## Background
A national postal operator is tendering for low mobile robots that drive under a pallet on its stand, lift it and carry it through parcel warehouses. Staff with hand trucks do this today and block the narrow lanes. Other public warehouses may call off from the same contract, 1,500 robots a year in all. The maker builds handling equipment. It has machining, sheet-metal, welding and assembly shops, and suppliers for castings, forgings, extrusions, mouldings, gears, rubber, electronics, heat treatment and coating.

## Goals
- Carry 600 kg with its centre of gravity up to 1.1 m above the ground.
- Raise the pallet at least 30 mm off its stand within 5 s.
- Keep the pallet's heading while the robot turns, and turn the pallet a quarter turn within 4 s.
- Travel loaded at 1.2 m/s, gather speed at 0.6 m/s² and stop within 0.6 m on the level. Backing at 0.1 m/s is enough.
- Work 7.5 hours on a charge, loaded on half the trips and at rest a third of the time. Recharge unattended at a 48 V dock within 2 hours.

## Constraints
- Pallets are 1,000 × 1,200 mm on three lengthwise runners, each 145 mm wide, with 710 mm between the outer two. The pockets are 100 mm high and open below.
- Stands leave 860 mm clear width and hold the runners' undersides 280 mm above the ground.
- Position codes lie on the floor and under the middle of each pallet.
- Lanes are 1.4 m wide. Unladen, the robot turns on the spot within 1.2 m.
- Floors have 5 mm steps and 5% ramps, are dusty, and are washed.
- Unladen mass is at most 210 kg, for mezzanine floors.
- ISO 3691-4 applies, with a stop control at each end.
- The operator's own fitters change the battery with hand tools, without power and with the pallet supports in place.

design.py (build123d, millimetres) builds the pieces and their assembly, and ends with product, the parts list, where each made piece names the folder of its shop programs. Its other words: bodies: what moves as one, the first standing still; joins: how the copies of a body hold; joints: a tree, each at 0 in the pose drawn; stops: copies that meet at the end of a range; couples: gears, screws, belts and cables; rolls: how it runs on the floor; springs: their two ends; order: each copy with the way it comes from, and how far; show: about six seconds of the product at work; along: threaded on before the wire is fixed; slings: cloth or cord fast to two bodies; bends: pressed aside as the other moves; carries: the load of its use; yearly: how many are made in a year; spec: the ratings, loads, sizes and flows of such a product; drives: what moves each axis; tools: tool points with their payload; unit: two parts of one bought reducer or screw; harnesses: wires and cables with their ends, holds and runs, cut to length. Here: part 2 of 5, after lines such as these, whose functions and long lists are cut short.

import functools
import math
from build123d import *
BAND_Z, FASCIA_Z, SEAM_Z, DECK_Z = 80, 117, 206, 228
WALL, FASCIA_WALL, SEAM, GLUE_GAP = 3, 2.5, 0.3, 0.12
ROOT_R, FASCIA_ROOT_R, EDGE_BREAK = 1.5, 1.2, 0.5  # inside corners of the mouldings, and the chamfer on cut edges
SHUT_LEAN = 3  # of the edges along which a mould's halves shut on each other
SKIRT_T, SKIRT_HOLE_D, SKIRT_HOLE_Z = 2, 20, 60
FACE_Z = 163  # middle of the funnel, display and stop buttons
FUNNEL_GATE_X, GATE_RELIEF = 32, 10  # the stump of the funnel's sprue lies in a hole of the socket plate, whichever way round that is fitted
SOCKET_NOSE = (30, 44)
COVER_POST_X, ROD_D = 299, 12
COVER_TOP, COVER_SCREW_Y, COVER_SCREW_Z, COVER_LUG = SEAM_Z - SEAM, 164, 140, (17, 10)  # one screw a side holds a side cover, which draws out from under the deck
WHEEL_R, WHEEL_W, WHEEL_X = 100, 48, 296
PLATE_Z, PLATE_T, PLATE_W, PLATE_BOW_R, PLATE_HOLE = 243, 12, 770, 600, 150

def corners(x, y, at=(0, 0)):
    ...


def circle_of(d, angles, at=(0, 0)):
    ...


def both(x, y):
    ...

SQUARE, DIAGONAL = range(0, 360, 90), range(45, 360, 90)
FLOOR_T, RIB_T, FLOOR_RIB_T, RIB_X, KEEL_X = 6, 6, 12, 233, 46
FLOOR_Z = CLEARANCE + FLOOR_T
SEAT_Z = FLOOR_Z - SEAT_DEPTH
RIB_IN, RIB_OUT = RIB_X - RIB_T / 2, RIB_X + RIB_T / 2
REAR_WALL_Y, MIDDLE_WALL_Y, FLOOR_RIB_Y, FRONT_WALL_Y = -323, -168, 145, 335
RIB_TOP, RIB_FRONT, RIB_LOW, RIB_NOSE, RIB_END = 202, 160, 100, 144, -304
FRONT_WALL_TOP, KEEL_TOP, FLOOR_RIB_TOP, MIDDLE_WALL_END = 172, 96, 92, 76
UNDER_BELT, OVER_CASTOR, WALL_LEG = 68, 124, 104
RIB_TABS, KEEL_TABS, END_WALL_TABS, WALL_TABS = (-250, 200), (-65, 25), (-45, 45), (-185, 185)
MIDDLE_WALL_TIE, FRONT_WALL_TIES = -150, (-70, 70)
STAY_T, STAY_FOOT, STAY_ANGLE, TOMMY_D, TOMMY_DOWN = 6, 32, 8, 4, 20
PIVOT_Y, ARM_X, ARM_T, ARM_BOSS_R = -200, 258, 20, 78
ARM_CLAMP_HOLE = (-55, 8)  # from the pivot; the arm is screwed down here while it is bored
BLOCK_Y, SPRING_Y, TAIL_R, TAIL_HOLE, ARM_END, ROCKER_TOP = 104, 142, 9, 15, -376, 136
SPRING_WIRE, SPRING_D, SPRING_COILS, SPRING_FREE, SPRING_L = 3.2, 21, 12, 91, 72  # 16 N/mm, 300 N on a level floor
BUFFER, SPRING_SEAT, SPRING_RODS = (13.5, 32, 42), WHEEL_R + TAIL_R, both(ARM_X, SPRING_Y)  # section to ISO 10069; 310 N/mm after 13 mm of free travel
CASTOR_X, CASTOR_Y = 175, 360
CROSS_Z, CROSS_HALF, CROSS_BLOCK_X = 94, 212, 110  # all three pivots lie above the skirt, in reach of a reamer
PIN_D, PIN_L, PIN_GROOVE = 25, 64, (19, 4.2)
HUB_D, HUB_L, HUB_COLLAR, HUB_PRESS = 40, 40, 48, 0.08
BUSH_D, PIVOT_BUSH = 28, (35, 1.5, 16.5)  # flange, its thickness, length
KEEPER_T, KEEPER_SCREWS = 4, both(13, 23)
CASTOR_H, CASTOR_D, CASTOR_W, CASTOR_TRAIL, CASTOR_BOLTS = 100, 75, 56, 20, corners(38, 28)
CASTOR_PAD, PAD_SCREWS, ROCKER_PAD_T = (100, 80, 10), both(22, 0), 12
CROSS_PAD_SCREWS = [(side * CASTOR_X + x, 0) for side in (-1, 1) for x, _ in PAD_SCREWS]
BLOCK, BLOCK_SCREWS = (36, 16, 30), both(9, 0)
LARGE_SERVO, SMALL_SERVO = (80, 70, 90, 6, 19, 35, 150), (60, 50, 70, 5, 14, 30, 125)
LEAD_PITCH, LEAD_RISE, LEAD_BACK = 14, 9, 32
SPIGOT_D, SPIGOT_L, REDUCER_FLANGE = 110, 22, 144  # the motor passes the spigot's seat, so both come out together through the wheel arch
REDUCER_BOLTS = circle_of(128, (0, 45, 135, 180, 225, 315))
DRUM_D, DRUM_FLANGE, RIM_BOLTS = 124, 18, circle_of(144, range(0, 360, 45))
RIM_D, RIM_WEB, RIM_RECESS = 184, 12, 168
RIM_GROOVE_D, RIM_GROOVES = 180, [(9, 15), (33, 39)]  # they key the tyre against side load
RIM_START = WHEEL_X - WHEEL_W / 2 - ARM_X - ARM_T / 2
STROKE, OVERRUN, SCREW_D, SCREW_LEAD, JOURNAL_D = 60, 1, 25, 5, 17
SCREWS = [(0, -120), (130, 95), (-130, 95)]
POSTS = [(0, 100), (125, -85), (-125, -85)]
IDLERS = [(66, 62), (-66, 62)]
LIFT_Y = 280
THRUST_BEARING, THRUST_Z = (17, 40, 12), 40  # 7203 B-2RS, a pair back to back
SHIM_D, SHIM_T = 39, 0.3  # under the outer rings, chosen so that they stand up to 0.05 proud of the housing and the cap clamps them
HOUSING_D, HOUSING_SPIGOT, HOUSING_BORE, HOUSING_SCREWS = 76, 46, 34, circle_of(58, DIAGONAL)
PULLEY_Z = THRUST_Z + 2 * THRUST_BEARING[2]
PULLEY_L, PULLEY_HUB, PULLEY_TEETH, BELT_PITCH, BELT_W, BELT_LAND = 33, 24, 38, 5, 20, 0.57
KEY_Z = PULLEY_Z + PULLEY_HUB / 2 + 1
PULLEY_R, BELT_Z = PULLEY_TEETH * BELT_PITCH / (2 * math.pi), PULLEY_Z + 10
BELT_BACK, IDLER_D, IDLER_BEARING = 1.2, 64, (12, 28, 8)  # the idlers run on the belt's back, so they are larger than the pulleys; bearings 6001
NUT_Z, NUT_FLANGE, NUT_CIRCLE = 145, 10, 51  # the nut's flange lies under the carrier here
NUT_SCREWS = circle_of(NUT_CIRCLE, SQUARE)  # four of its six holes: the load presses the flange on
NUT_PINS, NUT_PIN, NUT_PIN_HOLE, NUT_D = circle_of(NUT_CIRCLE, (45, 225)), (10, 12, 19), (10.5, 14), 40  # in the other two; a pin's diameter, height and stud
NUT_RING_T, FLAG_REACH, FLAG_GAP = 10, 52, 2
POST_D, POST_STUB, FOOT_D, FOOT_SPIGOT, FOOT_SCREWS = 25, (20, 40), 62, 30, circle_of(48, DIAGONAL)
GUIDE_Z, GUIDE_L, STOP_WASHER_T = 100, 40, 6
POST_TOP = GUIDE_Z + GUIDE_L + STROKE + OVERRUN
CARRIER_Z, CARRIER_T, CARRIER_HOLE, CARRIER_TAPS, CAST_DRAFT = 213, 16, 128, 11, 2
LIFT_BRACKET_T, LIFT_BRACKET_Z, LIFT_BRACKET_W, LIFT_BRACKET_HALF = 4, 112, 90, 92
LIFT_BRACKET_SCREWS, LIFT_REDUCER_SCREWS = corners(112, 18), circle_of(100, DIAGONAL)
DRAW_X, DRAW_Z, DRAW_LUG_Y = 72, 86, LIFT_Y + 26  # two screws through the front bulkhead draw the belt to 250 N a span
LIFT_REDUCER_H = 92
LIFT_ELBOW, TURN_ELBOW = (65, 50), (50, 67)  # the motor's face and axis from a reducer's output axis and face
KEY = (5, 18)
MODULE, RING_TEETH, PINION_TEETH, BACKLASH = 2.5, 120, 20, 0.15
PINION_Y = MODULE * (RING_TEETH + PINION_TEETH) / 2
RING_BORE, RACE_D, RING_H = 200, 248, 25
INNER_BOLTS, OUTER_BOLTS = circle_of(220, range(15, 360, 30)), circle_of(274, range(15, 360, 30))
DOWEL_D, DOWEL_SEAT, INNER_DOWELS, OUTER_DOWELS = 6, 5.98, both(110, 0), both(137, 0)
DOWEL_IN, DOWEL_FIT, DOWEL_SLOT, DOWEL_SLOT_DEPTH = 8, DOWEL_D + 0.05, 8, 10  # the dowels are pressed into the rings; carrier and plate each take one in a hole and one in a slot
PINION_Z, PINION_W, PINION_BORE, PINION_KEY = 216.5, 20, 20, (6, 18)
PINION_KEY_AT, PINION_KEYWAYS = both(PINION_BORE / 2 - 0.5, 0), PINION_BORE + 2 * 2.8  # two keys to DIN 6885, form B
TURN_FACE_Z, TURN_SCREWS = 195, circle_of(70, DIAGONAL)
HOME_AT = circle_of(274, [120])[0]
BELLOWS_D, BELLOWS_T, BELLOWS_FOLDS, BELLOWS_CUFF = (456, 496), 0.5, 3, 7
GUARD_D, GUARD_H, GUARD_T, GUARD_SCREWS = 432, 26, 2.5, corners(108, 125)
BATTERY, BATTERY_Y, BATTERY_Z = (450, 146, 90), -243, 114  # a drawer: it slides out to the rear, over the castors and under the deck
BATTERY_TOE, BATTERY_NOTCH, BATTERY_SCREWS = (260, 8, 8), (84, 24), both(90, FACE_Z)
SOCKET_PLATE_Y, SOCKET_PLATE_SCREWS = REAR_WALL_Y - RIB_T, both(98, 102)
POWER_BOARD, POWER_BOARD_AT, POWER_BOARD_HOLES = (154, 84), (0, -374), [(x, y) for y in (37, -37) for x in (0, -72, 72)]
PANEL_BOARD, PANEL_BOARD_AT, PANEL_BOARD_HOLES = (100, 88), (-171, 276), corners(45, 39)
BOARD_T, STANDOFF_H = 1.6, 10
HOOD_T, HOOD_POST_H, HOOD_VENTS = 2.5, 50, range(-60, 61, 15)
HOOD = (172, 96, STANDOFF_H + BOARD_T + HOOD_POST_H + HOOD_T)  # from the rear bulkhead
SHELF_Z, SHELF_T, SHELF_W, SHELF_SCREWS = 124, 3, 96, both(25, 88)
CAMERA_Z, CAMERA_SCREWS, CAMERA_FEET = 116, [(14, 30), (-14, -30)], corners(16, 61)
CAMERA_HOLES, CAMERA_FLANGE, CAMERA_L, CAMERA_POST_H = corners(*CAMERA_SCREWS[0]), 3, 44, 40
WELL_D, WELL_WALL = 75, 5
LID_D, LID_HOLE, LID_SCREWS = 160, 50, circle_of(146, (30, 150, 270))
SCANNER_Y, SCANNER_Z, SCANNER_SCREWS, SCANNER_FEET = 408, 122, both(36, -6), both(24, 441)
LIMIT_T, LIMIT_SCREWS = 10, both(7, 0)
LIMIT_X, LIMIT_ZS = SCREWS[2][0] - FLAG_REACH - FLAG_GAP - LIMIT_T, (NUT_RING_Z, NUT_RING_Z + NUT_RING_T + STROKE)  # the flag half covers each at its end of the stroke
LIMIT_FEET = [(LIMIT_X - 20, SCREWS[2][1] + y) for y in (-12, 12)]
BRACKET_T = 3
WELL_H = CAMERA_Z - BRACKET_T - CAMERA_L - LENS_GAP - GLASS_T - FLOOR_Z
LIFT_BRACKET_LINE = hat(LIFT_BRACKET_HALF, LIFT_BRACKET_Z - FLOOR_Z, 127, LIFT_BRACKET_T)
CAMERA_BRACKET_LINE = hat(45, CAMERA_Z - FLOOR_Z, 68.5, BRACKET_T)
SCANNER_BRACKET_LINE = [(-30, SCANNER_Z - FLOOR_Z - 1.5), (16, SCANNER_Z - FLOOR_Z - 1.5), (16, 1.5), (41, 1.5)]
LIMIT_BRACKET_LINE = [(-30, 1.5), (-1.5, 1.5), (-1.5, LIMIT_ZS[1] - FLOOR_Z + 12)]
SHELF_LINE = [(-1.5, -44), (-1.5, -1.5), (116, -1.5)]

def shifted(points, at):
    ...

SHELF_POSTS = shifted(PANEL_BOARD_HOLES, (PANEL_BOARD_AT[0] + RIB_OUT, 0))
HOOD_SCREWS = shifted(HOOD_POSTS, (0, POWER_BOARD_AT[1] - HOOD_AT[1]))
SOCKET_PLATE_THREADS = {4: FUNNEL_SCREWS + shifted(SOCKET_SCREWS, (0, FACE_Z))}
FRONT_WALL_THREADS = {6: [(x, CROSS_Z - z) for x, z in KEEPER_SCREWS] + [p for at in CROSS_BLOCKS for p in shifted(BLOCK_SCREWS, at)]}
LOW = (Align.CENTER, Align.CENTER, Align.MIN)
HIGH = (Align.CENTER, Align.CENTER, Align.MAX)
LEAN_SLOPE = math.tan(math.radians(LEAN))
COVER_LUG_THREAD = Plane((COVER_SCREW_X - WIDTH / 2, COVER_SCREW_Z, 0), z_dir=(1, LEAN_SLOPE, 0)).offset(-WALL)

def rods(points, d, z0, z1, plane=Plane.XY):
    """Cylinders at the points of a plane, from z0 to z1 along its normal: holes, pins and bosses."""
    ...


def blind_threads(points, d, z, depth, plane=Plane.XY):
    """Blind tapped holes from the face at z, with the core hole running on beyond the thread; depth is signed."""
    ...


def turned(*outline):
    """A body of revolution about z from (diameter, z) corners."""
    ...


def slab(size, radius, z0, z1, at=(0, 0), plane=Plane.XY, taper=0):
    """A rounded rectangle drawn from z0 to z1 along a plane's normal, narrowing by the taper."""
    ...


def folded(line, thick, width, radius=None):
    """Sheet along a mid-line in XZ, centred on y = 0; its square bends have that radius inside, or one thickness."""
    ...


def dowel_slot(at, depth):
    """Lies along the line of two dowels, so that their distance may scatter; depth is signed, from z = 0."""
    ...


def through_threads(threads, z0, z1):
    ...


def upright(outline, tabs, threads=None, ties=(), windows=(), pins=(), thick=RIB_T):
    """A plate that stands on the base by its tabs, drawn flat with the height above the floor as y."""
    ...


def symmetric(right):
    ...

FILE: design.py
def make_socket_plate():
    """Screwed to the rear bulkhead and to the battery, which it locks in; it carries charging socket and funnel, and straddles the hood."""
    x, z = SOCKET_PLATE_SCREWS[1]
    with BuildPart() as plate:
        with BuildSketch() as outline:
            Polygon(*symmetric([(x - 10, BATTERY_Z), (x - 10, z - 10), (x + 10, z - 10), (x + 10, FACE_Z + 5), (x - 30, FACE_Z + 35)]), align=None)
            fillet(outline.vertices(), 5)
            with Locations((0, FACE_Z)):
                RectangleRounded(SOCKET_NOSE[0] + 1, SOCKET_NOSE[1] + 1, 5, mode=Mode.SUBTRACT)
            with Locations(*both(FUNNEL_GATE_X, FACE_Z)):
                Circle(GATE_RELIEF / 2, mode=Mode.SUBTRACT)
        extrude(amount=RIB_T / 2, both=True)
        add(through_threads(SOCKET_PLATE_THREADS, -RIB_T, RIB_T) + rods(SOCKET_PLATE_SCREWS + BATTERY_SCREWS, 6.6, -RIB_T, RIB_T), mode=Mode.SUBTRACT)
    return plate.part


def make_middle_bulkhead():
    """Level with the keels, so that the mill's collet nut passes over it; the looms cross its low ends."""
    return upright(symmetric([(RIB_IN, FLOOR_Z), (RIB_IN, MIDDLE_WALL_END), (190, MIDDLE_WALL_END), (165, KEEL_TOP)]), WALL_TABS, ties=[(MIDDLE_WALL_TIE, KEEL_TOP)])


def make_floor_rib():
    """Carries the two front ball screws; the belt runs through its notches."""
    return upright(symmetric([(RIB_IN, FLOOR_Z), (RIB_IN, FLOOR_RIB_TOP), (166, FLOOR_RIB_TOP), (158, UNDER_BELT), (96, UNDER_BELT), (88, FLOOR_RIB_TOP)]), WALL_TABS, thick=FLOOR_RIB_T)


def make_keel():
    """Two of them tie middle bulkhead and floor rib together, so that the lift's seats stay level under load."""
    rear, front = MIDDLE_WALL_Y + RIB_T / 2, FLOOR_RIB_Y - FLOOR_RIB_T / 2
    return upright([(rear, FLOOR_Z), (front, FLOOR_Z), (front, UNDER_BELT), (30, UNDER_BELT), (10, KEEL_TOP), (rear, KEEL_TOP)], KEEL_TABS)


def make_front_bulkhead():
    outline = symmetric([(WALL_LEG, FLOOR_Z), (WALL_LEG + 8, OVER_CASTOR), (RIB_IN, OVER_CASTOR), (RIB_IN, RIB_NOSE), (140, FRONT_WALL_TOP)])
    return upright(outline, END_WALL_TABS, {**FRONT_WALL_THREADS, 6.6: both(DRAW_X, DRAW_Z)}, [(x, FRONT_WALL_TOP) for x in FRONT_WALL_TIES], pins=[(0, CROSS_Z)])


def lug(pivot_z, heel=34):
    return upright([(34, FLOOR_Z), (22, pivot_z + 23), (-22, pivot_z + 23), (-heel, FLOOR_Z)], [0], pins=[(0, pivot_z)])


def make_side_lug():
    """Its short heel leaves room for the main switch."""
    return lug(WHEEL_R, 22.5)


def make_front_lug():
    return lug(CROSS_Z)


COVER_POST_L, SPRING_ROD_L = SEAM_Z - FLOOR_Z, SPRING_SEAT + SPRING_L - FLOOR_Z
ROD_STUD, ROD_TAPS = [(4.6, -FLOOR_T), (6, 0.7 - FLOOR_T)], 12


def floor_rod(length):
    """Its M6 stud is screwed into the base plate, and its top is tapped M5."""
    with BuildPart() as rod:
        add(turned((0, -FLOOR_T), *ROD_STUD, (6, -1.5), (4.6, -1.5), (4.6, 0), (ROD_D, 0), (ROD_D, length), (0, length)))
        add(blind_threads([(0, 0)], 5, length, -ROD_TAPS), mode=Mode.SUBTRACT)
        add(rods([(0, length - TOMMY_DOWN)], TOMMY_D, -ROD_D, ROD_D, Plane.YZ), mode=Mode.SUBTRACT)  # for the bar that tightens it
    return rod.part


def make_cover_post():
    return floor_rod(COVER_POST_L)


def make_cover_lug():
    """Stands inside the skirt; a side cover is screwed to its leaning edge. x runs outward from the body's outline."""
    (width, thick), top = COVER_LUG, COVER_SCREW_Z + 8
    edge = [(-WALL - (z - BAND_Z) * LEAN_SLOPE, z) for z in (BAND_Z - 2, top)]
    with BuildPart() as lug:
        with BuildSketch() as outline:
            Polygon((-width, FLOOR_Z), (-SKIRT_T, FLOOR_Z), (-SKIRT_T, BAND_Z - 4), *edge, (-width, top), align=None)
            fillet(outline.vertices().group_by(Axis.Y)[-1], 2)
        extrude(amount=thick / 2, both=True)
        add(rods([(0, 0)], 5, 1, -width, COVER_LUG_THREAD), mode=Mode.SUBTRACT)
    return lug.part


def make_cover_stay():
    """Stands inside the skirt and backs the side cover's lower edge; x runs inward from the body's outline."""
    back, top = WALL + 1, BAND_Z + 8
    with BuildPart() as stay:
        with BuildSketch() as outline:
            Polygon((SKIRT_T, FLOOR_Z), (STAY_FOOT, FLOOR_Z), (12, top), (back, top), (back, BAND_Z - 2), (SKIRT_T, BAND_Z - 4), align=None)
            fillet(outline.vertices().group_by(Axis.Y)[-1], 2)
        extrude(amount=STAY_T / 2, both=True)
    return stay.part


# ---------------------------------------------------------------- rockers

def make_rocker_arm():
    axle, tail, end = -PIVOT_Y, SPRING_Y - PIVOT_Y, ARM_END - PIVOT_Y
    heel, pad, top = CASTOR_PAD[1] / 2 + 6 - CASTOR_Y - PIVOT_Y, CASTOR_H + ROCKER_PAD_T - WHEEL_R, ROCKER_TOP - WHEEL_R
    with BuildPart() as arm:
        with BuildSketch() as outline:
            with Locations((axle, 0)):
                Circle(ARM_BOSS_R)
                with Locations((0, -2 * ARM_BOSS_R + 12)):
                    Rectangle(2 * ARM_BOSS_R, 2 * ARM_BOSS_R, mode=Mode.SUBTRACT)  # keeps the ground clearance
            Polygon((axle, -34), (axle, top), (end, top), (end, pad), (heel, pad), (heel + 30, -10), (0, -34), align=None)
            SlotCenterPoint((axle + ARM_BOSS_R, 0), (tail + SPRING_D / 2, 0), 2 * TAIL_R)
            fillet([v for v in outline.vertices() if end + 1 < v.X < tail - 1], 8)
        extrude(amount=ARM_T / 2, both=True)
        add(rods([(axle, 0)], SPIGOT_D, -ARM_T, ARM_T) + rods([*shifted(REDUCER_BOLTS, (axle, 0)), ARM_CLAMP_HOLE], 9, -ARM_T, ARM_T) + rods([(0, 0)], HUB_D, -ARM_T, ARM_T), mode=Mode.SUBTRACT)
        add(rods([(tail, 0)], TAIL_HOLE, -TAIL_R, TAIL_R, Plane.XZ), mode=Mode.SUBTRACT)
    return arm.part


def make_spring_rod():
    return floor_rod(SPRING_ROD_L)


def make_traction_spring():
    return ring(SPRING_D - 2 * SPRING_WIRE, SPRING_D, SPRING_L)


def make_buffer():
    return ring(*BUFFER)


def make_rocker_pad():
    """The arm stands on it, with a fillet weld along each side."""
    (width, length, _), reach = CASTOR_PAD, ARM_X + ARM_T / 2 + 10 - CASTOR_X
    edge = [(-width / 2, -length / 2), (width / 2 + 8, -length / 2), (reach, -22)]
    with BuildPart() as pad:
        with BuildSketch() as outline:
            Polygon(*edge, *[(x, -y) for x, y in edge[::-1]], align=None)
            fillet(outline.vertices(), 4)
        extrude(amount=ROCKER_PAD_T)
        add(rods(CASTOR_BOLTS, 8, 0, ROCKER_PAD_T), mode=Mode.SUBTRACT)
    return pad.part


def make_cross_beam():
    pad, top = CASTOR_H + CASTOR_PAD[2] - CROSS_Z, ROCKER_TOP - CROSS_Z
    right = [(24, -32), (80, pad), (CROSS_HALF, pad), (CROSS_HALF, top)]
    with BuildPart() as beam:
        with BuildSketch() as outline:
            Polygon(*symmetric(right), align=None)
            fillet([v for v in outline.vertices() if abs(v.X) < CROSS_HALF - 1], 16)
        extrude(amount=ARM_T / 2, both=True)
        add(rods([(0, 0)], HUB_D, -ARM_T, ARM_T) + rods(CROSS_PAD_SCREWS, 9, -pad, -top, Plane.XZ), mode=Mode.SUBTRACT)
    return beam.part


def make_castor_pad():
    with BuildPart() as pad:
        add(slab(CASTOR_PAD[:2], 4, 0, CASTOR_PAD[2]))
        add(rods(CASTOR_BOLTS + PAD_SCREWS, 8, 0, CASTOR_PAD[2]), mode=Mode.SUBTRACT)
    return pad.part


HUB_OUTSIDE = [(HUB_D - 2, HUB_L / 2), (HUB_D + HUB_PRESS, HUB_L / 2 - 2), (HUB_D + HUB_PRESS, -ARM_T / 2), (HUB_COLLAR, -ARM_T / 2), (HUB_COLLAR, -HUB_L / 2)]
HUB_INSIDE = [(BUSH_D + 1, HUB_L / 2), (BUSH_D, HUB_L / 2 - 0.5), (BUSH_D, 0.5 - HUB_L / 2), (BUSH_D + 1, -HUB_L / 2)]


def make_pivot_hub():
    return turned(*HUB_OUTSIDE, *HUB_INSIDE[::-1])


PIN_RUN = PIN_D - 0.08  # pressing the hub in closes its bushes by about 0.04
PIN_OUTSIDE = [(PIN_D - 2, PIN_L - 8), (PIN_RUN, PIN_L - 10), (PIN_RUN, -8)]


def make_pivot_pin():
    """z = 0 is the face of the rib, where the keeper lies in the groove."""
    with BuildPart() as pin:
        add(turned((0, PIN_L - 8), *PIN_OUTSIDE, (0, -8)))
        add(turned((PIN_GROOVE[0], 0.1), (PIN_D + 2, 0.1), (PIN_D + 2, 0.1 - PIN_GROOVE[1]), (PIN_GROOVE[0], 0.1 - PIN_GROOVE[1])), mode=Mode.SUBTRACT)
    return pin.part


def make_keeper_plate():
    with BuildPart() as keeper:
        add(slab((46, 24), 3, 0, KEEPER_T, at=(0, PIN_GROOVE[0] / 2 + 12.2)))
        add(rods(KEEPER_SCREWS, 6.6, 0, KEEPER_T), mode=Mode.SUBTRACT)
    return keeper.part


def make_limit_block():
    with BuildPart() as block:
        Box(*BLOCK, align=LOW)
        with Locations(*[(x, y, BLOCK[2]) for x, y in BLOCK_SCREWS]):
            CounterBoreHole(3.3, 5.5, 8)
    return block.part


def make_castor_plate():
    with BuildPart() as plate:
        add(slab((96, 76), 8, CASTOR_H - 6, CASTOR_H))
        add(turned((20.2, CASTOR_H - 6), (70, CASTOR_H - 6), (70, CASTOR_H - 12), (20.2, CASTOR_H - 12)))
        add(rods(CASTOR_BOLTS, 9, 0, CASTOR_H) + rods([(0, 0)], 32, CASTOR_H - 6, CASTOR_H), mode=Mode.SUBTRACT)
    return plate.part


def make_castor_fork():
    race = CASTOR_H - 12
    with BuildPart() as fork:
        add(turned((0, race - 8), (66, race - 8), (70, race - 6), (70, race), (20, race), (20, race + 6.1), (30, race + 6.1), (30, race + 10), (0, race + 10)))
        with BuildSketch(Plane.YZ) as web:
            Polygon((-26, race - 8), (CASTOR_TRAIL - 14, 23), (CASTOR_TRAIL + 16, 23), (30, race - 8), align=None)
            fillet(web.vertices().group_by(Axis.Y)[0], 10)
        extrude(amount=7.8, both=True)
        add(rods([(CASTOR_TRAIL, CASTOR_D / 2)], 12.1, -10, 10, Plane.YZ), mode=Mode.SUBTRACT)
    return fork.part


def make_castor_wheels():
    side = CASTOR_W / 2
    half = [(12, 8), (CASTOR_D - 4, 8), (CASTOR_D, 10), (CASTOR_D, side - 2), (CASTOR_D - 4, side), (54, side), (52, side - 3), (20, side - 3), (20, side), (0, side)]
    return turned(*half, *[(d, -z) for d, z in half[::-1]])


# ---------------------------------------------------------------- motors and wheels

def servo_case(size):
    """Flange on z = 0, stator, brake and encoder behind it, two glands on its +y side that point to the flange."""
    square, pilot, bolts, screw, shaft, _, length = size
    with BuildPart() as case:
        add(slab((square, square), 6, 0, -8))
        with BuildSketch(Plane.XY.offset(-8)) as stator:
            Rectangle(square, square)
            chamfer(stator.vertices(), 0.33 * square)
        extrude(stator.sketch, amount=8 - length)
        for z in (-0.58 * length, -0.8 * length):  # joints of brake and encoder cap
            extrude(Pos(0, 0, z + 8) * (stator.sketch - offset(stator.sketch.face(), -1, mode=Mode.PRIVATE)), amount=-1, mode=Mode.SUBTRACT)
        Cylinder(pilot / 2 - 0.02, 3, align=LOW)
        add(slab((2 * LEAD_PITCH + 2, 2 * LEAD_RISE), 3, 2 - length, LEAD_BACK - 8 - length, at=(0, square / 2 + LEAD_RISE - 2)))
        add(rods(both(LEAD_PITCH / 2, square / 2 + LEAD_RISE), 12, LEAD_BACK - 8 - length, LEAD_BACK - length))
        add(rods(circle_of(bolts, DIAGONAL), 1.1 * screw, 0, -8) + rods([(0, 0)], shaft + 0.1, 3, -20) + rods([(0, 0)], square / 2 + 1, -20, -length / 2), mode=Mode.SUBTRACT)
    return case.part


def shaft_key(shaft, play, z0, z1):
    """The DIN 6885 key on a motor's shaft, or with play its way in a hub."""
    width = 6 if shaft > 17 else 5
    return slab((width + 2 * play, width), 0, z0, z1, at=(shaft / 2 - 0.5, 0))


def servo_rotor(size):
    square, _, _, _, shaft, reach, length = size
    with BuildPart() as rotor:
        add(turned((0, reach), (shaft - 1, reach), (shaft, reach - 0.5), (shaft, -20.1), (square / 2, -20.1), (square / 2, 0.1 - length / 2), (0, 0.1 - length / 2)))
        add(shaft_key(shaft, 0, 8, reach - 2))
    return rotor.part


def sun_shaft(size):
    """A reducer's input: a keyed hub that takes the motor's shaft, in the motor's coordinates."""
    shaft, reach = size[4:6]
    with BuildPart() as sun:
        add(turned((shaft + 1, 7), (shaft + 14, 7), (shaft + 14, reach + 10), (0, reach + 10), (0, reach + 0.1), (shaft, reach + 0.1), (shaft, 7.5)))
        add(shaft_key(shaft, 0.3, 0, reach), mode=Mode.SUBTRACT)
    return sun.part


def motor_seat(size):
    """What a reducer leaves free for a motor and for its own input, in the motor's coordinates."""
    _, pilot, bolts, screw, shaft, reach, _ = size
    room = turned((0, 0), (pilot + 1, 0), (pilot, 0.5), (pilot, 3.5), (shaft + 8, 3.5), (shaft + 8, 6.9), (shaft + 14.1, 6.9), (shaft + 14.1, reach + 10.1), (0, reach + 10.1))
    return [room, *blind_threads(circle_of(bolts, DIAGONAL), screw, 0, 11)]


def make_large_servo_case():
    return servo_case(LARGE_SERVO)


def make_large_servo_rotor():
    return servo_rotor(LARGE_SERVO)


def make_small_servo_case():
    return servo_case(SMALL_SERVO)


def make_small_servo_rotor():
    return servo_rotor(SMALL_SERVO)


def make_hub_reducer_housing():
    spigot = SPIGOT_D - 0.06
    with BuildPart() as housing:
        add(turned((0, -SPIGOT_L), (spigot - 1, -SPIGOT_L), (spigot, 0.5 - SPIGOT_L), (spigot, 0), (REDUCER_FLANGE, 0), (REDUCER_FLANGE, 12), (96, 12), (96, 28), (104, 28), (104, 40), (33.1, 40), (33.1, 20), (0, 20)))
        add([Pos(0, 0, -SPIGOT_L) * cut for cut in motor_seat(LARGE_SERVO)] + rods(REDUCER_BOLTS, 8, 0, 12), mode=Mode.SUBTRACT)
    return housing.part


def make_hub_reducer_drum():
    pilot, face = DRUM_D - 0.06, RIM_START + WHEEL_W - 2
    with BuildPart() as drum:
        add(turned((154, 13), (154, 8), (164, 8), (164, DRUM_FLANGE + 5), (pilot, DRUM_FLANGE + 5), (pilot, face - 1), (pilot - 2, face), (110, face), (108, face - 1), (0, face - 1),
                   (0, 23.2), (30, 23.2), (30, 40.1), (104.1, 40.1), (104.1, 27.9), (96.1, 27.9), (96.1, 13)))
        add(rods(RIM_BOLTS, 8, 0, DRUM_FLANGE + 5) + rods(circle_of(56, range(0, 360, 45)), 7, face, face - 3), mode=Mode.SUBTRACT)
    return drum.part


RIM_SEAT = DRUM_FLANGE + 5 - RIM_START
RIM_OUTSIDE = [(RIM_D, WHEEL_W), (RIM_D, 0)]
RIM_FRONT = [(RIM_RECESS + 2, WHEEL_W), (RIM_RECESS, WHEEL_W - 1), (RIM_RECESS, RIM_SEAT + RIM_WEB), (DRUM_D, RIM_SEAT + RIM_WEB)]
RIM_BACK = [(RIM_RECESS + 2, 0), (RIM_RECESS, 1), (RIM_RECESS, RIM_SEAT), (DRUM_D + 2, RIM_SEAT), (DRUM_D, RIM_SEAT + 1)]


def rim_grooves():
    return [turned((RIM_GROOVE_D, z0), (RIM_D + 2, z0), (RIM_D + 2, z1), (RIM_GROOVE_D, z1)) for z0, z1 in RIM_GROOVES]


def make_wheel_rim():
    with BuildPart() as rim:
        add(turned(*RIM_OUTSIDE, *RIM_BACK, *RIM_FRONT[::-1]))
        add(rods(RIM_BOLTS, 9, 0, WHEEL_W) + rim_grooves(), mode=Mode.SUBTRACT)
    return rim.part


def make_tyre():
    with BuildPart() as tyre:
        add(turned((RIM_D, 0), (2 * WHEEL_R - 1, 0), (2 * WHEEL_R, WHEEL_W / 2), (2 * WHEEL_R - 1, WHEEL_W), (RIM_D, WHEEL_W)))
        fillet([e for e in tyre.edges().filter_by(GeomType.CIRCLE) if abs(e.radius - WHEEL_R + 0.5) < 0.1], 4)
        add(rim_grooves())
    return tyre.part


# ---------------------------------------------------------------- lift

def keyway(shaft, z, depth=3):
    """The seat of a DIN 6885 A key on a shaft's +x side."""
    with BuildPart() as seat:
        with BuildSketch(Plane.YZ.offset(shaft / 2 - depth)) as outline:
            with Locations((0, z)):
                SlotOverall(KEY[1], KEY[0], rotation=90)
        extrude(outline.sketch, amount=KEY[0])
    return seat.part


def make_key():
    return keyway(0, 0)


def make_ball_screw():
    """The thread runs on for one lead beyond the nut at both stops. A hexagon key turns it from above when the carrier is levelled."""
    shoulder, top = PULLEY_Z + PULLEY_HUB, NUT_Z + STROKE + OVERRUN + SCREW_LEAD
    with BuildPart() as screw:
        add(turned((0, 33), (JOURNAL_D - 1, 33), (JOURNAL_D, 33.5), (JOURNAL_D, shoulder), (SCREW_D, shoulder), (SCREW_D, top - 1), (SCREW_D - 2, top), (0, top)))
        add(keyway(JOURNAL_D, KEY_Z), mode=Mode.SUBTRACT)
        with BuildSketch(Plane.XY.offset(top)):
            RegularPolygon(4, 6, major_radius=False)
        extrude(amount=-8, mode=Mode.SUBTRACT)
    return screw.part


def make_ball_nut():
    """Flange to DIN 69051, form B."""
    with BuildPart() as nut:
        add(turned((SCREW_D + 0.4, -1), (32, -1), (32, 0), (62, 0), (62, -NUT_FLANGE), (NUT_D - 0.03, -NUT_FLANGE), (NUT_D - 0.03, -50), (NUT_D - 2, -51), (SCREW_D + 0.4, -51)))
        Box(62, 48, 51, align=HIGH, mode=Mode.INTERSECT)
        add(rods(circle_of(NUT_CIRCLE, (0, 180, *DIAGONAL)), 6.6, 0, -NUT_FLANGE), mode=Mode.SUBTRACT)
    return nut.part


def make_flange_ring():
    """Centred on a ball nut's body and fixed under its flange, it takes the carrier's screws; its tongue is the flag of the lift's sensors."""
    with BuildPart() as clamp:
        with BuildSketch() as outline:
            Circle(35)
            Rectangle(FLAG_REACH, 24, align=(Align.MIN, Align.CENTER))
            fillet(outline.vertices(), 3)
            Circle(NUT_D / 2, mode=Mode.SUBTRACT)
        extrude(amount=NUT_RING_T)
        add(rods(NUT_SCREWS + NUT_PINS, 6, 0, NUT_RING_T), mode=Mode.SUBTRACT)
    return clamp.part


def make_locating_pin():
    """Two of them screw a flange ring to its ball nut, and lead the nut into the carrier with its holes in line."""
    d, height, stud = NUT_PIN
    with BuildPart() as pin:
        add(turned((0, -stud), (4.8, -stud), (6, 0.6 - stud), (6, 0), (d, 0), (d, height - 6), (d - 4, height), (0, height)))
        with BuildSketch(Plane.XY.offset(height)):
            RegularPolygon(2, 6, major_radius=False)
        extrude(amount=-4, mode=Mode.SUBTRACT)
    return pin.part


def make_lock_nut():
    with BuildPart() as nut:
        add(turned((JOURNAL_D, 0), (24, 0), (28, -1), (28, -5), (JOURNAL_D, -5)))
        with PolarLocations(14, 4):
            Box(4, 4, 12, mode=Mode.SUBTRACT)
    return nut.part


def ring(bore, outside, height):
    return turned((bore, 0), (outside, 0), (outside, height), (bore, height))


def inner_ring(size):
    bore, outside, width = size
    return ring(bore, bore + 0.32 * (outside - bore), width)


def outer_ring(size):
    """With its balls and seals, which lie a little below the faces."""
    bore, outside, width = size
    inside, land = bore + 0.32 * (outside - bore) + 0.1, outside - 0.3 * (outside - bore)
    return turned((inside, 0.3), (land, 0.3), (land, 0), (outside, 0), (outside, width), (land, width), (land, width - 0.3), (inside, width - 0.3))


HOUSING_TOP, SPIGOT_END, SPIGOT_PLAY = PULLEY_Z - SEAT_Z, -4, 0.04
HOUSING_SHOULDER = THRUST_Z - SHIM_T - SEAT_Z
HOUSING_OUTSIDE = [(HOUSING_SPIGOT - 1, SPIGOT_END), (HOUSING_SPIGOT - SPIGOT_PLAY, SPIGOT_END + 0.5), (HOUSING_SPIGOT - SPIGOT_PLAY, 0),
                   (HOUSING_D - 2 * EDGE_BREAK, 0), (HOUSING_D, EDGE_BREAK), (HOUSING_D, HOUSING_TOP - EDGE_BREAK), (HOUSING_D - 2 * EDGE_BREAK, HOUSING_TOP)]
HOUSING_INSIDE = [(THRUST_BEARING[1] + 1, HOUSING_TOP), (THRUST_BEARING[1], HOUSING_TOP - 0.5), (THRUST_BEARING[1], HOUSING_SHOULDER), (HOUSING_BORE, HOUSING_SHOULDER),
                  (HOUSING_BORE, SPIGOT_END + EDGE_BREAK), (HOUSING_BORE + 2 * EDGE_BREAK, SPIGOT_END)]


def make_bearing_housing():
    with BuildPart() as housing:
        add(turned(*HOUSING_OUTSIDE, *HOUSING_INSIDE))
        add(rods(HOUSING_SCREWS, 6.6, 0, HOUSING_TOP), mode=Mode.SUBTRACT)
    return housing.part


def make_bearing_shim():
    return ring(HOUSING_BORE, SHIM_D, SHIM_T)


def make_bearing_cap():
    with BuildPart() as cap:
        add(ring(HOUSING_BORE, HOUSING_D + 2, FLOOR_T))
        with Locations(*[(x, y, FLOOR_T) for x, y in HOUSING_SCREWS]):
            CounterSinkHole(3.3, 1.12 * 6, counter_sink_angle=90)
    return cap.part

def make_pulley():
    tip = PULLEY_R - BELT_LAND
    with BuildPart() as pulley:
        with BuildSketch(Plane.XY.offset(9)):
            Circle(tip)
            with PolarLocations(tip, PULLEY_TEETH):
                SlotOverall(4.4, 3.4, mode=Mode.SUBTRACT)
        extrude(amount=BELT_W + 2)
        add(rods([(0, 0)], 24, 0, 7) + rods([(0, 0)], 66, 7, 9) + rods([(0, 0)], 66, PULLEY_L - 2, PULLEY_L))
        add(rods([(0, 0)], 43, PULLEY_HUB, PULLEY_L), mode=Mode.SUBTRACT)  # the lowered ball nut dips in here
        add(rods([(0, 0)], JOURNAL_D, 0, PULLEY_L) + [slab((KEY[0], KEY[0]), 0, 0, PULLEY_L, at=(JOURNAL_D / 2 - 0.2, 0))], mode=Mode.SUBTRACT)
    return pulley.part


@functools.cache
def belt_way():
    """The pitch line, anticlockwise: for each wheel its centre, signed radius, heading on arrival, turn, and the span that follows."""
    back = -(IDLER_D / 2 + BELT_BACK)
    wheels = [(SCREWS[0], PULLEY_R), (IDLERS[0], back), (SCREWS[1], PULLEY_R), ((0, LIFT_Y), PULLEY_R), (SCREWS[2], PULLEY_R), (IDLERS[1], back)]
    spans = []
    for (a, ra), (b, rb) in zip(wheels, wheels[1:] + wheels[:1]):
        gap = math.dist(a, b)
        spans.append((math.atan2(b[1] - a[1], b[0] - a[0]) - math.asin((rb - ra) / gap), math.sqrt(gap ** 2 - (rb - ra) ** 2)))
    return [(at, r, spans[k - 1][0], math.copysign((math.copysign(1, r) * (spans[k][0] - spans[k - 1][0])) % math.tau, r), spans[k][1]) for k, (at, r) in enumerate(wheels)]


BELT_LENGTH = sum(r * turn + span for _, r, _, turn, span in belt_way())
BELT_TEETH = round(BELT_LENGTH / BELT_PITCH)


def on_belt(s, out):
    """The point s along the pitch line and so far outside it."""
    s %= BELT_LENGTH
    for (x, y), r, heading, turn, span in belt_way():
        if s <= r * turn + span + 1e-9:
            heading, run = heading + min(s, r * turn) / r, max(s - r * turn, 0)
            return x + (r + out) * math.sin(heading) + run * math.cos(heading), y - (r + out) * math.cos(heading) + run * math.sin(heading)
        s -= r * turn + span


def pulley_turn(at):
    """The angle at which a pulley's grooves take the belt's teeth."""
    x, y = min((on_belt(k * BELT_LENGTH / BELT_TEETH, 0) for k in range(BELT_TEETH)), key=lambda p: math.dist(p, at))
    return math.degrees(math.atan2(y - at[1], x - at[0]))


def make_belt():
    tooth = [(-1.55, 0), (-0.8, 1.9), (0.8, 1.9), (1.55, 0)]
    with BuildPart() as belt:
        with BuildSketch():
            with BuildLine():
                s = 0
                for _, r, _, turn, span in belt_way():
                    ThreePointArc(*[on_belt(s + f * r * turn, BELT_BACK) for f in (0, 0.5, 1)])
                    Line(on_belt(s + r * turn, BELT_BACK), on_belt(s + r * turn + span, BELT_BACK))
                    s += r * turn + span
            make_face()
            Polygon(*[on_belt(k * BELT_LENGTH / BELT_TEETH + u, -BELT_LAND - depth) for k in range(BELT_TEETH) for u, depth in tooth], align=None, mode=Mode.SUBTRACT)
        extrude(amount=BELT_W)
    return belt.part


IDLER_SEAT = BELT_Z + BELT_W / 2 - IDLER_BEARING[2] - FLOOR_Z
IDLER_TOP = IDLER_SEAT + 2 * IDLER_BEARING[2]
IDLER_POST_OUTSIDE = [(11, IDLER_TOP - 0.2), (12, IDLER_TOP - 0.7), (12, IDLER_SEAT), (16, IDLER_SEAT), (16, IDLER_SEAT - 10), (25, IDLER_SEAT - 10), (25, 0)]
ROLLER_BORE = IDLER_BEARING[1] - 0.02  # N6
ROLLER_OUTSIDE = [(IDLER_D - 1, 20), (IDLER_D, 19.5), (IDLER_D, -4)]
ROLLER_INSIDE = [(ROLLER_BORE + 1, 20), (ROLLER_BORE, 19.5), (ROLLER_BORE, 2), (ROLLER_BORE + 1, 2), (ROLLER_BORE + 1, 0), (24, 0), (24, -4)]


def make_idler_post():
    return turned(*IDLER_POST_OUTSIDE, (6.6, 0), (6.6, IDLER_TOP - 0.2))


def make_idler_roller():
    return turned(*ROLLER_OUTSIDE, *ROLLER_INSIDE[::-1])


FOOT_TOP, FOOT_FLANGE = GUIDE_Z - OVERRUN - SEAT_Z, 11
FOOT_OUTSIDE = [(35, FOOT_TOP), (36, FOOT_TOP - 0.5), (36, FOOT_FLANGE), (FOOT_D, FOOT_FLANGE), (FOOT_D, 0)]
FOOT_UNDERSIDE = [(FOOT_SPIGOT - 1, SPIGOT_END), (FOOT_SPIGOT - SPIGOT_PLAY, SPIGOT_END + 0.5), (FOOT_SPIGOT - SPIGOT_PLAY, 0)]
FOOT_INSIDE = [(POST_STUB[0] + 1.6, FOOT_TOP), (POST_STUB[0], FOOT_TOP - 0.8), (POST_STUB[0], SPIGOT_END)]


def make_post_foot():
    with BuildPart() as foot:
        add(turned(*FOOT_OUTSIDE, *FOOT_UNDERSIDE[::-1], *FOOT_INSIDE[::-1]))
        add(rods(FOOT_SCREWS, 6.6, 0, FOOT_FLANGE), mode=Mode.SUBTRACT)
    return foot.part


POST_L = POST_TOP - GUIDE_Z + OVERRUN
POST_RUN, POST_PRESS = POST_D - 0.04, POST_STUB[0] + 0.06  # the stub is x6 in H7, and holds the post against the upper stop


def make_guide_post():
    stub = -POST_STUB[1]
    with BuildPart() as post:
        add(turned((0, stub), (POST_PRESS - 1.6, stub), (POST_PRESS, stub + 2), (POST_PRESS, -2), (19, -2), (19, 0), (POST_RUN, 0), (POST_RUN, POST_L - 2), (POST_RUN - 1.6, POST_L), (0, POST_L)))
        add(blind_threads([(0, 0)], 8, POST_L, -16), mode=Mode.SUBTRACT)
    return post.part


def make_stop_washer():
    return ring(8.4, 33, STOP_WASHER_T)


CARRIER_EDGE = [(76, -164, 20), (160, -112, 25), (160, -65, 20), (132, -30, 30), (132, 20, 30), (172, 70, 30), (172, 137, 38), (40, 137, 12), (40, 215, 10)]  # x, y, radius
NUT_BOSS, GUIDE_BOSS = (68, NUT_Z - CARRIER_Z), (46, GUIDE_Z - CARRIER_Z)  # diameter and height of their ends


@functools.cache
def carrier_casting(stock):
    """The carrier as cast, with stock on its machined faces; its finished top is z = 0."""
    slope = 2 * math.tan(math.radians(CAST_DRAFT))
    with BuildPart() as casting:
        with BuildSketch(Plane.XY.offset(stock)):
            with BuildLine():
                edge = CARRIER_EDGE + [(-x, y, r) for x, y, r in CARRIER_EDGE[::-1]]
                FilletPolyline(*[(x, y) for x, y, _ in edge], radius=[r for _, _, r in edge], close=True)
            make_face()
            Circle(CARRIER_HOLE / 2, mode=Mode.SUBTRACT)
        extrude(amount=-CARRIER_T - stock)
        draft(casting.faces().filter_by(Plane.XY, reverse=True), Plane.XY, -CAST_DRAFT)
        for points, (d, end) in ((SCREWS, NUT_BOSS), (POSTS, GUIDE_BOSS)):
            root = d - slope * (end + CARRIER_T)
            with BuildSketch(Plane.XZ, mode=Mode.PRIVATE) as boss:
                Polygon((0, end - stock), ((d - slope * stock) / 2, end - stock), (root / 2, -CARRIER_T), (root / 2 + 4.5, -CARRIER_T), (root / 2 + 4.5, -1), (0, -1), align=None)
                fillet(boss.vertices().sort_by_distance((root / 2, -CARRIER_T))[0], 4)
            add([Pos(x, y) * Solid.revolve(boss.sketch.face(), 360, Axis.Z) for x, y in points])
        pad = TURN_FACE_Z - CARRIER_Z - stock
        add(slab((66, 66), 6, 1 - CARRIER_T, pad - 3, at=(0, PINION_Y), taper=CAST_DRAFT))
        fillet(casting.edges(Select.NEW), 3)
        add(slab((78, 78), 0, pad, pad - 4, at=(0, PINION_Y)), mode=Mode.SUBTRACT)
    return casting.part


def make_lift_carrier():
    guide_top, sensor = GUIDE_BOSS[1] + GUIDE_L, [HOME_AT]
    turn_screws, nut_screws = shifted(TURN_SCREWS, (0, PINION_Y)), [p for at in SCREWS for p in shifted(NUT_SCREWS, at)]
    with BuildPart() as carrier:
        add(carrier_casting(0))
        add(rods(SCREWS, 28, 0, NUT_BOSS[1]) + rods(nut_screws, 6.6, -8, NUT_BOSS[1]) + rods(nut_screws, 14, 0, -8), mode=Mode.SUBTRACT)
        add(rods([p for at in SCREWS for p in shifted(NUT_PINS, at)], NUT_PIN_HOLE[0], NUT_BOSS[1], NUT_BOSS[1] + NUT_PIN_HOLE[1]), mode=Mode.SUBTRACT)
        seat = turned((0, 0), (36, 0), (36, guide_top), (BUSH_D, guide_top), (BUSH_D, GUIDE_BOSS[1] + 0.5), (BUSH_D + 1, GUIDE_BOSS[1]), (0, GUIDE_BOSS[1]))
        add([Pos(x, y) * seat for x, y in POSTS], mode=Mode.SUBTRACT)
        add(rods([(0, PINION_Y)], SMALL_SERVO[1], 0, -20) + rods(turn_screws, 5.5, -6, -20) + rods(turn_screws, 10, 0, -6), mode=Mode.SUBTRACT)
        add(blind_threads(INNER_BOLTS, 8, 0, -CARRIER_TAPS) + blind_threads(GUARD_SCREWS + LID_SCREWS, 5, 0, -CARRIER_TAPS), mode=Mode.SUBTRACT)
        add([*rods(INNER_DOWELS, DOWEL_FIT, 0, -CARRIER_T), dowel_slot(INNER_DOWELS[1], -DOWEL_SLOT_DEPTH)], mode=Mode.SUBTRACT)
        chamfer(carrier.edges(Select.LAST).filter_by(Plane.XY).group_by(Axis.Z)[-1], EDGE_BREAK)
        add(rods(sensor, 8, 0, 1 - CARRIER_T) + rods(sensor, 20, 1 - CARRIER_T, -CARRIER_T - 1), mode=Mode.SUBTRACT)
    return carrier.part


def make_lift_bracket():
    with BuildPart() as bracket:
        add(folded(LIFT_BRACKET_LINE, LIFT_BRACKET_T, LIFT_BRACKET_W))
        chamfer(bracket.edges().filter_by(Axis.Z).group_by(lambda edge: abs(edge.center().X))[-1], 20)  # the castors swing past here
        add(rods([(0, 0)], 70.3, 0, LIFT_BRACKET_Z) + rods(LIFT_REDUCER_SCREWS, 6.6, 0, LIFT_BRACKET_Z), mode=Mode.SUBTRACT)
        with BuildSketch():
            with Locations(*LIFT_BRACKET_SCREWS):
                SlotOverall(20, 6.6, rotation=90)  # it slides here as the belt is drawn tight
        extrude(amount=LIFT_BRACKET_T, mode=Mode.SUBTRACT)
    return bracket.part


def make_draw_lug():
    """Welded into a corner of the lift bracket; its thread lies on the origin."""
    leg, top = LIFT_BRACKET_HALF - LIFT_BRACKET_T / 2 - DRAW_X, LIFT_BRACKET_Z - LIFT_BRACKET_T - DRAW_Z
    with BuildPart() as lug:
        with BuildSketch() as outline:
            Polygon((-10, -10), (leg, -10), (leg, top - 6), (leg - 6, top), (-10, top), align=None)
            fillet(outline.vertices().sort_by_distance((-10, -10))[0], 8)
        extrude(amount=RIB_T / 2, both=True)
        add(rods([(0, 0)], 6, -RIB_T, RIB_T), mode=Mode.SUBTRACT)
    return lug.part


def elbow_motor(elbow, side):
    """Where the motor sits on a right-angle reducer whose output face is z = 0 and whose body lies to that side of it."""
    return Location(Plane((elbow[0], 0, side * elbow[1]), x_dir=(0, 0, 1), z_dir=(-1, 0, 0)))


def make_lift_reducer_housing():
    with BuildPart() as housing:
        add(slab((90, 90), 7, 0, LIFT_REDUCER_H))
        add(elbow_motor(LIFT_ELBOW, 1) * slab((80, 80), 6, 0, 22))
        Cylinder(35, 3.5, align=HIGH)
        add([elbow_motor(LIFT_ELBOW, 1) * cut for cut in motor_seat(LARGE_SERVO)] + blind_threads(LIFT_REDUCER_SCREWS, 6, 0, 14), mode=Mode.SUBTRACT)
        add(rods([(0, 0)], 25.1, -4, 20) + rods([(0, 0)], 40, 20, 70), mode=Mode.SUBTRACT)
    return housing.part


def make_lift_reducer_output():
    end = PULLEY_Z - LIFT_BRACKET_Z
    with BuildPart() as shaft:
        add(turned((0, end + 0.5), (JOURNAL_D - 1, end + 0.5), (JOURNAL_D, end + 1), (JOURNAL_D, end + PULLEY_HUB), (25, end + PULLEY_HUB), (25, 20.1), (39, 20.1), (39, 69.9), (0, 69.9)))
        add([keyway(JOURNAL_D, KEY_Z - LIFT_BRACKET_Z), *blind_threads([(0, 0)], 6, end, 16)], mode=Mode.SUBTRACT)
    return shaft.part


# ---------------------------------------------------------------- turntable

def gear_outline(teeth):
    """Involute teeth of 20 degrees, one of them on +x."""
    pitch_r = MODULE * teeth / 2
    base, root, tip = pitch_r * math.cos(math.radians(20)), pitch_r - 1.25 * MODULE, pitch_r + MODULE

    def half_angle(r):
        roll = math.acos(min(base / r, 1))
        return (math.pi * MODULE / 2 - BACKLASH / 2) / (2 * pitch_r) + math.tan(math.radians(20)) - math.radians(20) - math.tan(roll) + roll

    def at(r, angle):
        return r * math.cos(angle), r * math.sin(angle)

    start, step = max(base, root), math.tau / teeth
    radii = [start + (tip - start) * f for f in ((0, 0.1, 0.3, 0.6, 1) if base > root else (0, 0.5, 1))]
    edges = []
    for k in range(teeth):
        for side in (-1, 1):
            flank = [at(r, k * step + side * half_angle(r)) for r in radii]
            edges += [Edge.make_three_point_arc(*flank[i:i + 3]) for i in range(0, len(flank) - 1, 2)]
            if base > root:
                edges.append(Edge.make_line(at(root, k * step + side * half_angle(root)), flank[0]))
        edges.append(Edge.make_three_point_arc(*[at(tip, k * step + side * half_angle(tip)) for side in (-1, 0, 1)]))
        edges.append(Edge.make_three_point_arc(at(root, k * step + half_angle(root)), at(root, (k + 0.5) * step), at(root, (k + 1) * step - half_angle(root))))
    return Face(Wire(edges))


def make_slewing_inner_ring():
    with BuildPart() as inner:
        add(turned((RING_BORE, 0), (RACE_D - 1, 0), (RACE_D - 1, 10), (RACE_D + 9, 15), (RACE_D - 1, 20), (RACE_D - 1, RING_H), (RING_BORE, RING_H)))  # with its row of balls
        with Locations(*[(x, y, RING_H) for x, y in INNER_BOLTS]):
            CounterBoreHole(4.5, 7, 9)
        add(rods(INNER_DOWELS, DOWEL_SEAT, 0, DOWEL_IN), mode=Mode.SUBTRACT)
    return inner.part


def make_slewing_outer_ring():
    top = PLATE_Z - CARRIER_Z
    with BuildPart() as outer:
        extrude(Pos(0, 0, top - RING_H) * Rot(0, 0, 180 / RING_TEETH) * gear_outline(RING_TEETH), amount=PINION_W - 2, dir=(0, 0, 1))
        add(rods([(0, 0)], 290, top - RING_H, top))
        add(turned((0, 0), (RACE_D + 1, 0), (RACE_D + 1, 10.95), (RACE_D + 9.1, 15), (RACE_D + 1, 19.05), (RACE_D + 1, top), (0, top)), mode=Mode.SUBTRACT)
        add(blind_threads(OUTER_BOLTS, 8, top, -16) + rods(OUTER_DOWELS, DOWEL_SEAT, top, top - DOWEL_IN) + rods([HOME_AT], 12, 0, top - RING_H + 4), mode=Mode.SUBTRACT)
    return outer.part


def make_pinion():
    with BuildPart() as pinion:
        extrude(gear_outline(PINION_TEETH), amount=PINION_W, dir=(0, 0, 1))
        add(turned((0, 0), (PINION_BORE + 1, 0), (PINION_BORE, 0.5), (PINION_BORE, PINION_W), (0, PINION_W)), mode=Mode.SUBTRACT)
        add(slab((PINION_KEYWAYS, PINION_KEY[0]), 0, 0, PINION_W), mode=Mode.SUBTRACT)
    return pinion.part


def make_pinion_key():
    return slab((PINION_KEY[0], PINION_KEY[0]), 0, 0.5, 0.5 + PINION_KEY[1])


def make_turn_reducer_housing():
    with BuildPart() as housing:
        add([slab((62, 62), 5, 0, -14), slab((62, 62), 5, -36, -98), *rods([(0, 0)], 60, -14, -36), *rods([(0, 0)], SMALL_SERVO[1] - 0.06, 0, 4)])
        add(elbow_motor(TURN_ELBOW, -1) * slab((60, 60), 6, 0, 20))
        add([elbow_motor(TURN_ELBOW, -1) * cut for cut in motor_seat(SMALL_SERVO)] + rods(TURN_SCREWS, 5, 0, -14), mode=Mode.SUBTRACT)
        add(rods([(0, 0)], 25.1, 4, -16) + rods([(0, 0)], 32, -16, -40) + rods([(0, 0)], 20, -40, -80), mode=Mode.SUBTRACT)
    return housing.part


def make_turn_reducer_output():
    seat = PINION_Z - TURN_FACE_Z
    end = seat + PINION_W - 0.4
    with BuildPart() as shaft:
        add(turned((0, -79), (19, -79), (19, -39.9), (31, -39.9), (31, -16.1), (25, -16.1), (25, seat), (PINION_BORE - 0.02, seat), (PINION_BORE - 0.02, end - 0.5), (PINION_BORE - 1, end), (0, end)))
        add([Pos(*at, seat) * make_pinion_key() for at in PINION_KEY_AT] + blind_threads([(0, 0)], 5, end, -13), mode=Mode.SUBTRACT)
    return shaft.part


def guard_dish(inset, top=GUARD_H):
    with BuildPart() as dish:
        add(turned((0, inset), (GUARD_D - 2 - 2 * inset, inset), (GUARD_D - 2 * inset, top), (0, top)))
        fillet(dish.edges().filter_by(GeomType.CIRCLE).sort_by(Axis.Z)[0], 5 - inset)
    return dish.part


def make_gear_guard():
    """One half of the dish round the gears."""
    with BuildPart() as guard:
        add(guard_dish(0))
        add(slab((2 * GUARD_D, GUARD_D), 0, 0, GUARD_H, at=(0, GUARD_D / 2 + SEAM), taper=1), mode=Mode.INTERSECT)
        add(guard_dish(GUARD_T), mode=Mode.SUBTRACT)
        add(rods([(0, 0)], RACE_D + 4, 0, GUARD_T) + rods([(0, PINION_Y)], 28, 0, GUARD_T) + rods([HOME_AT], 12, 0, GUARD_T) + rods(GUARD_SCREWS, 5.5, 0, GUARD_T), mode=Mode.SUBTRACT)
    return guard.part


def make_bellows():
    """Shuts the gap between deck and gear guard while the lift is up; z = 0 is the deck."""
    top, legs = CARRIER_Z + GUARD_H - DECK_Z, 2 * BELLOWS_FOLDS
    inner, outer = BELLOWS_D
    under = [(inner, 0), *[((outer, inner)[k % 2], (top - BELLOWS_T) * k / legs) for k in range(legs + 1)], (GUARD_D, top - BELLOWS_T)]
    cuff = GUARD_D - 2 * BELLOWS_CUFF / GUARD_H
    with BuildPart() as bellows:
        with BuildSketch(Plane.XZ) as section:
            for (d0, z0), (d1, z1) in map(sorted, zip(under, under[1:])):
                Polygon((d0 / 2, z0), (d1 / 2, z1), (d1 / 2, z1 + BELLOWS_T), (d0 / 2, z0 + BELLOWS_T), align=None)
            Polygon((cuff / 2, top - BELLOWS_CUFF), (cuff / 2 + BELLOWS_T, top - BELLOWS_CUFF), (GUARD_D / 2 + BELLOWS_T, top), (GUARD_D / 2, top), align=None)
        revolve(section.sketch, Axis.Z)
    return bellows.part


# ---------------------------------------------------------------- brackets and boards

def make_camera_bracket():
    top = CAMERA_Z - FLOOR_Z
    with BuildPart() as bracket:
        add(folded(CAMERA_BRACKET_LINE, BRACKET_T, 50))
        add(rods([(y, x) for x, y in CAMERA_FEET], 5.5, 0, BRACKET_T) + rods(corners(*CAMERA_SCREWS[0][::-1]), 3, top - BRACKET_T, top), mode=Mode.SUBTRACT)
    return bracket.part


def make_camera_well():
    """Carries the lower window up to the lens."""
    return ring(WELL_D - 2 * WELL_WALL, WELL_D, WELL_H)


def make_camera_lid():
    """Shuts the carrier's opening; the upper camera hangs under it."""
    with BuildPart() as lid:
        add(ring(LID_HOLE, LID_D, BRACKET_T))
        add(rods(LID_SCREWS, 5.5, 0, BRACKET_T) + rods(CAMERA_HOLES, 3, 0, BRACKET_T), mode=Mode.SUBTRACT)
    return lid.part


def make_scanner_bracket():
    top = SCANNER_Z - FLOOR_Z
    with BuildPart() as bracket:
        add(folded(SCANNER_BRACKET_LINE, BRACKET_T, 86))
        add(rods([(y - SCANNER_Y, x) for x, y in SCANNER_FEET], 5.5, 0, BRACKET_T) + rods([(y, x) for x, y in SCANNER_SCREWS], 3, top - BRACKET_T, top), mode=Mode.SUBTRACT)
    return bracket.part


def make_sensor_bracket():
    with BuildPart() as bracket:
        add(folded(LIMIT_BRACKET_LINE, BRACKET_T, 42))
        add(rods([(x - LIMIT_X, y - SCREWS[2][1]) for x, y in LIMIT_FEET], 5.5, 0, BRACKET_T), mode=Mode.SUBTRACT)
        add(rods([(y, z - FLOOR_Z) for y, _ in LIMIT_SCREWS for z in LIMIT_ZS], 3, 0, -BRACKET_T, Plane.YZ), mode=Mode.SUBTRACT)
    return bracket.part


def make_panel_shelf():
    with BuildPart() as shelf:
        add(folded(SHELF_LINE, SHELF_T, SHELF_W))
        add(rods(SHELF_POSTS, 3, 0, -SHELF_T) + rods(shifted(SHELF_SCREWS, (0, -SHELF_Z)), 5.5, 0, -SHELF_T, Plane.YZ), mode=Mode.SUBTRACT)
    return shelf.part


def hood_form(inset):
    with BuildPart() as form:
        add(slab((HOOD[0] - 2 * inset, 2 * (HOOD[1] - inset)), 8 - inset, 0, HOOD[2] - inset, taper=1))
        fillet(form.edges().group_by(Axis.Z)[-1], 5 - inset)
        add(slab((2 * HOOD[0], 2 * HOOD[1]), 0, 0, HOOD[2], at=(0, -HOOD[1] - SEAM), taper=SHUT_LEAN), mode=Mode.INTERSECT)
    return form.part


def hood_relief():
    """Room for the bulkhead's weld, and the air inlets below the board."""
    return [Rot(45, 0, 0) * slab((2 * HOOD[0], 10), 0, -5, 5), *[slab((9, 10), 0, 0, STANDOFF_H - 2, at=(x, 1 - HOOD[1]), taper=5) for x in HOOD_VENTS]]


def make_board_hood():
    """Keeps the castors' spray and loose metal off the distribution board; its open side at y = 0 faces the rear bulkhead under the socket plate, and lets the warm air out."""
    with BuildPart() as hood:
        add(hood_form(0))
        add([hood_form(HOOD_T), *hood_relief(), *rods(HOOD_SCREWS, 3.6, HOOD[2] - HOOD_T, HOOD[2])], mode=Mode.SUBTRACT)
    return hood.part


def bare_board(size, holes):
    with BuildPart() as board:
        add(slab(size, 0, 0, BOARD_T))
        add(rods(holes, 3.2, 0, BOARD_T), mode=Mode.SUBTRACT)
    return board.part


def make_distribution_board():
    return bare_board(POWER_BOARD, POWER_BOARD_HOLES)


def make_panel_board():
    return bare_board(PANEL_BOARD, PANEL_BOARD_HOLES)
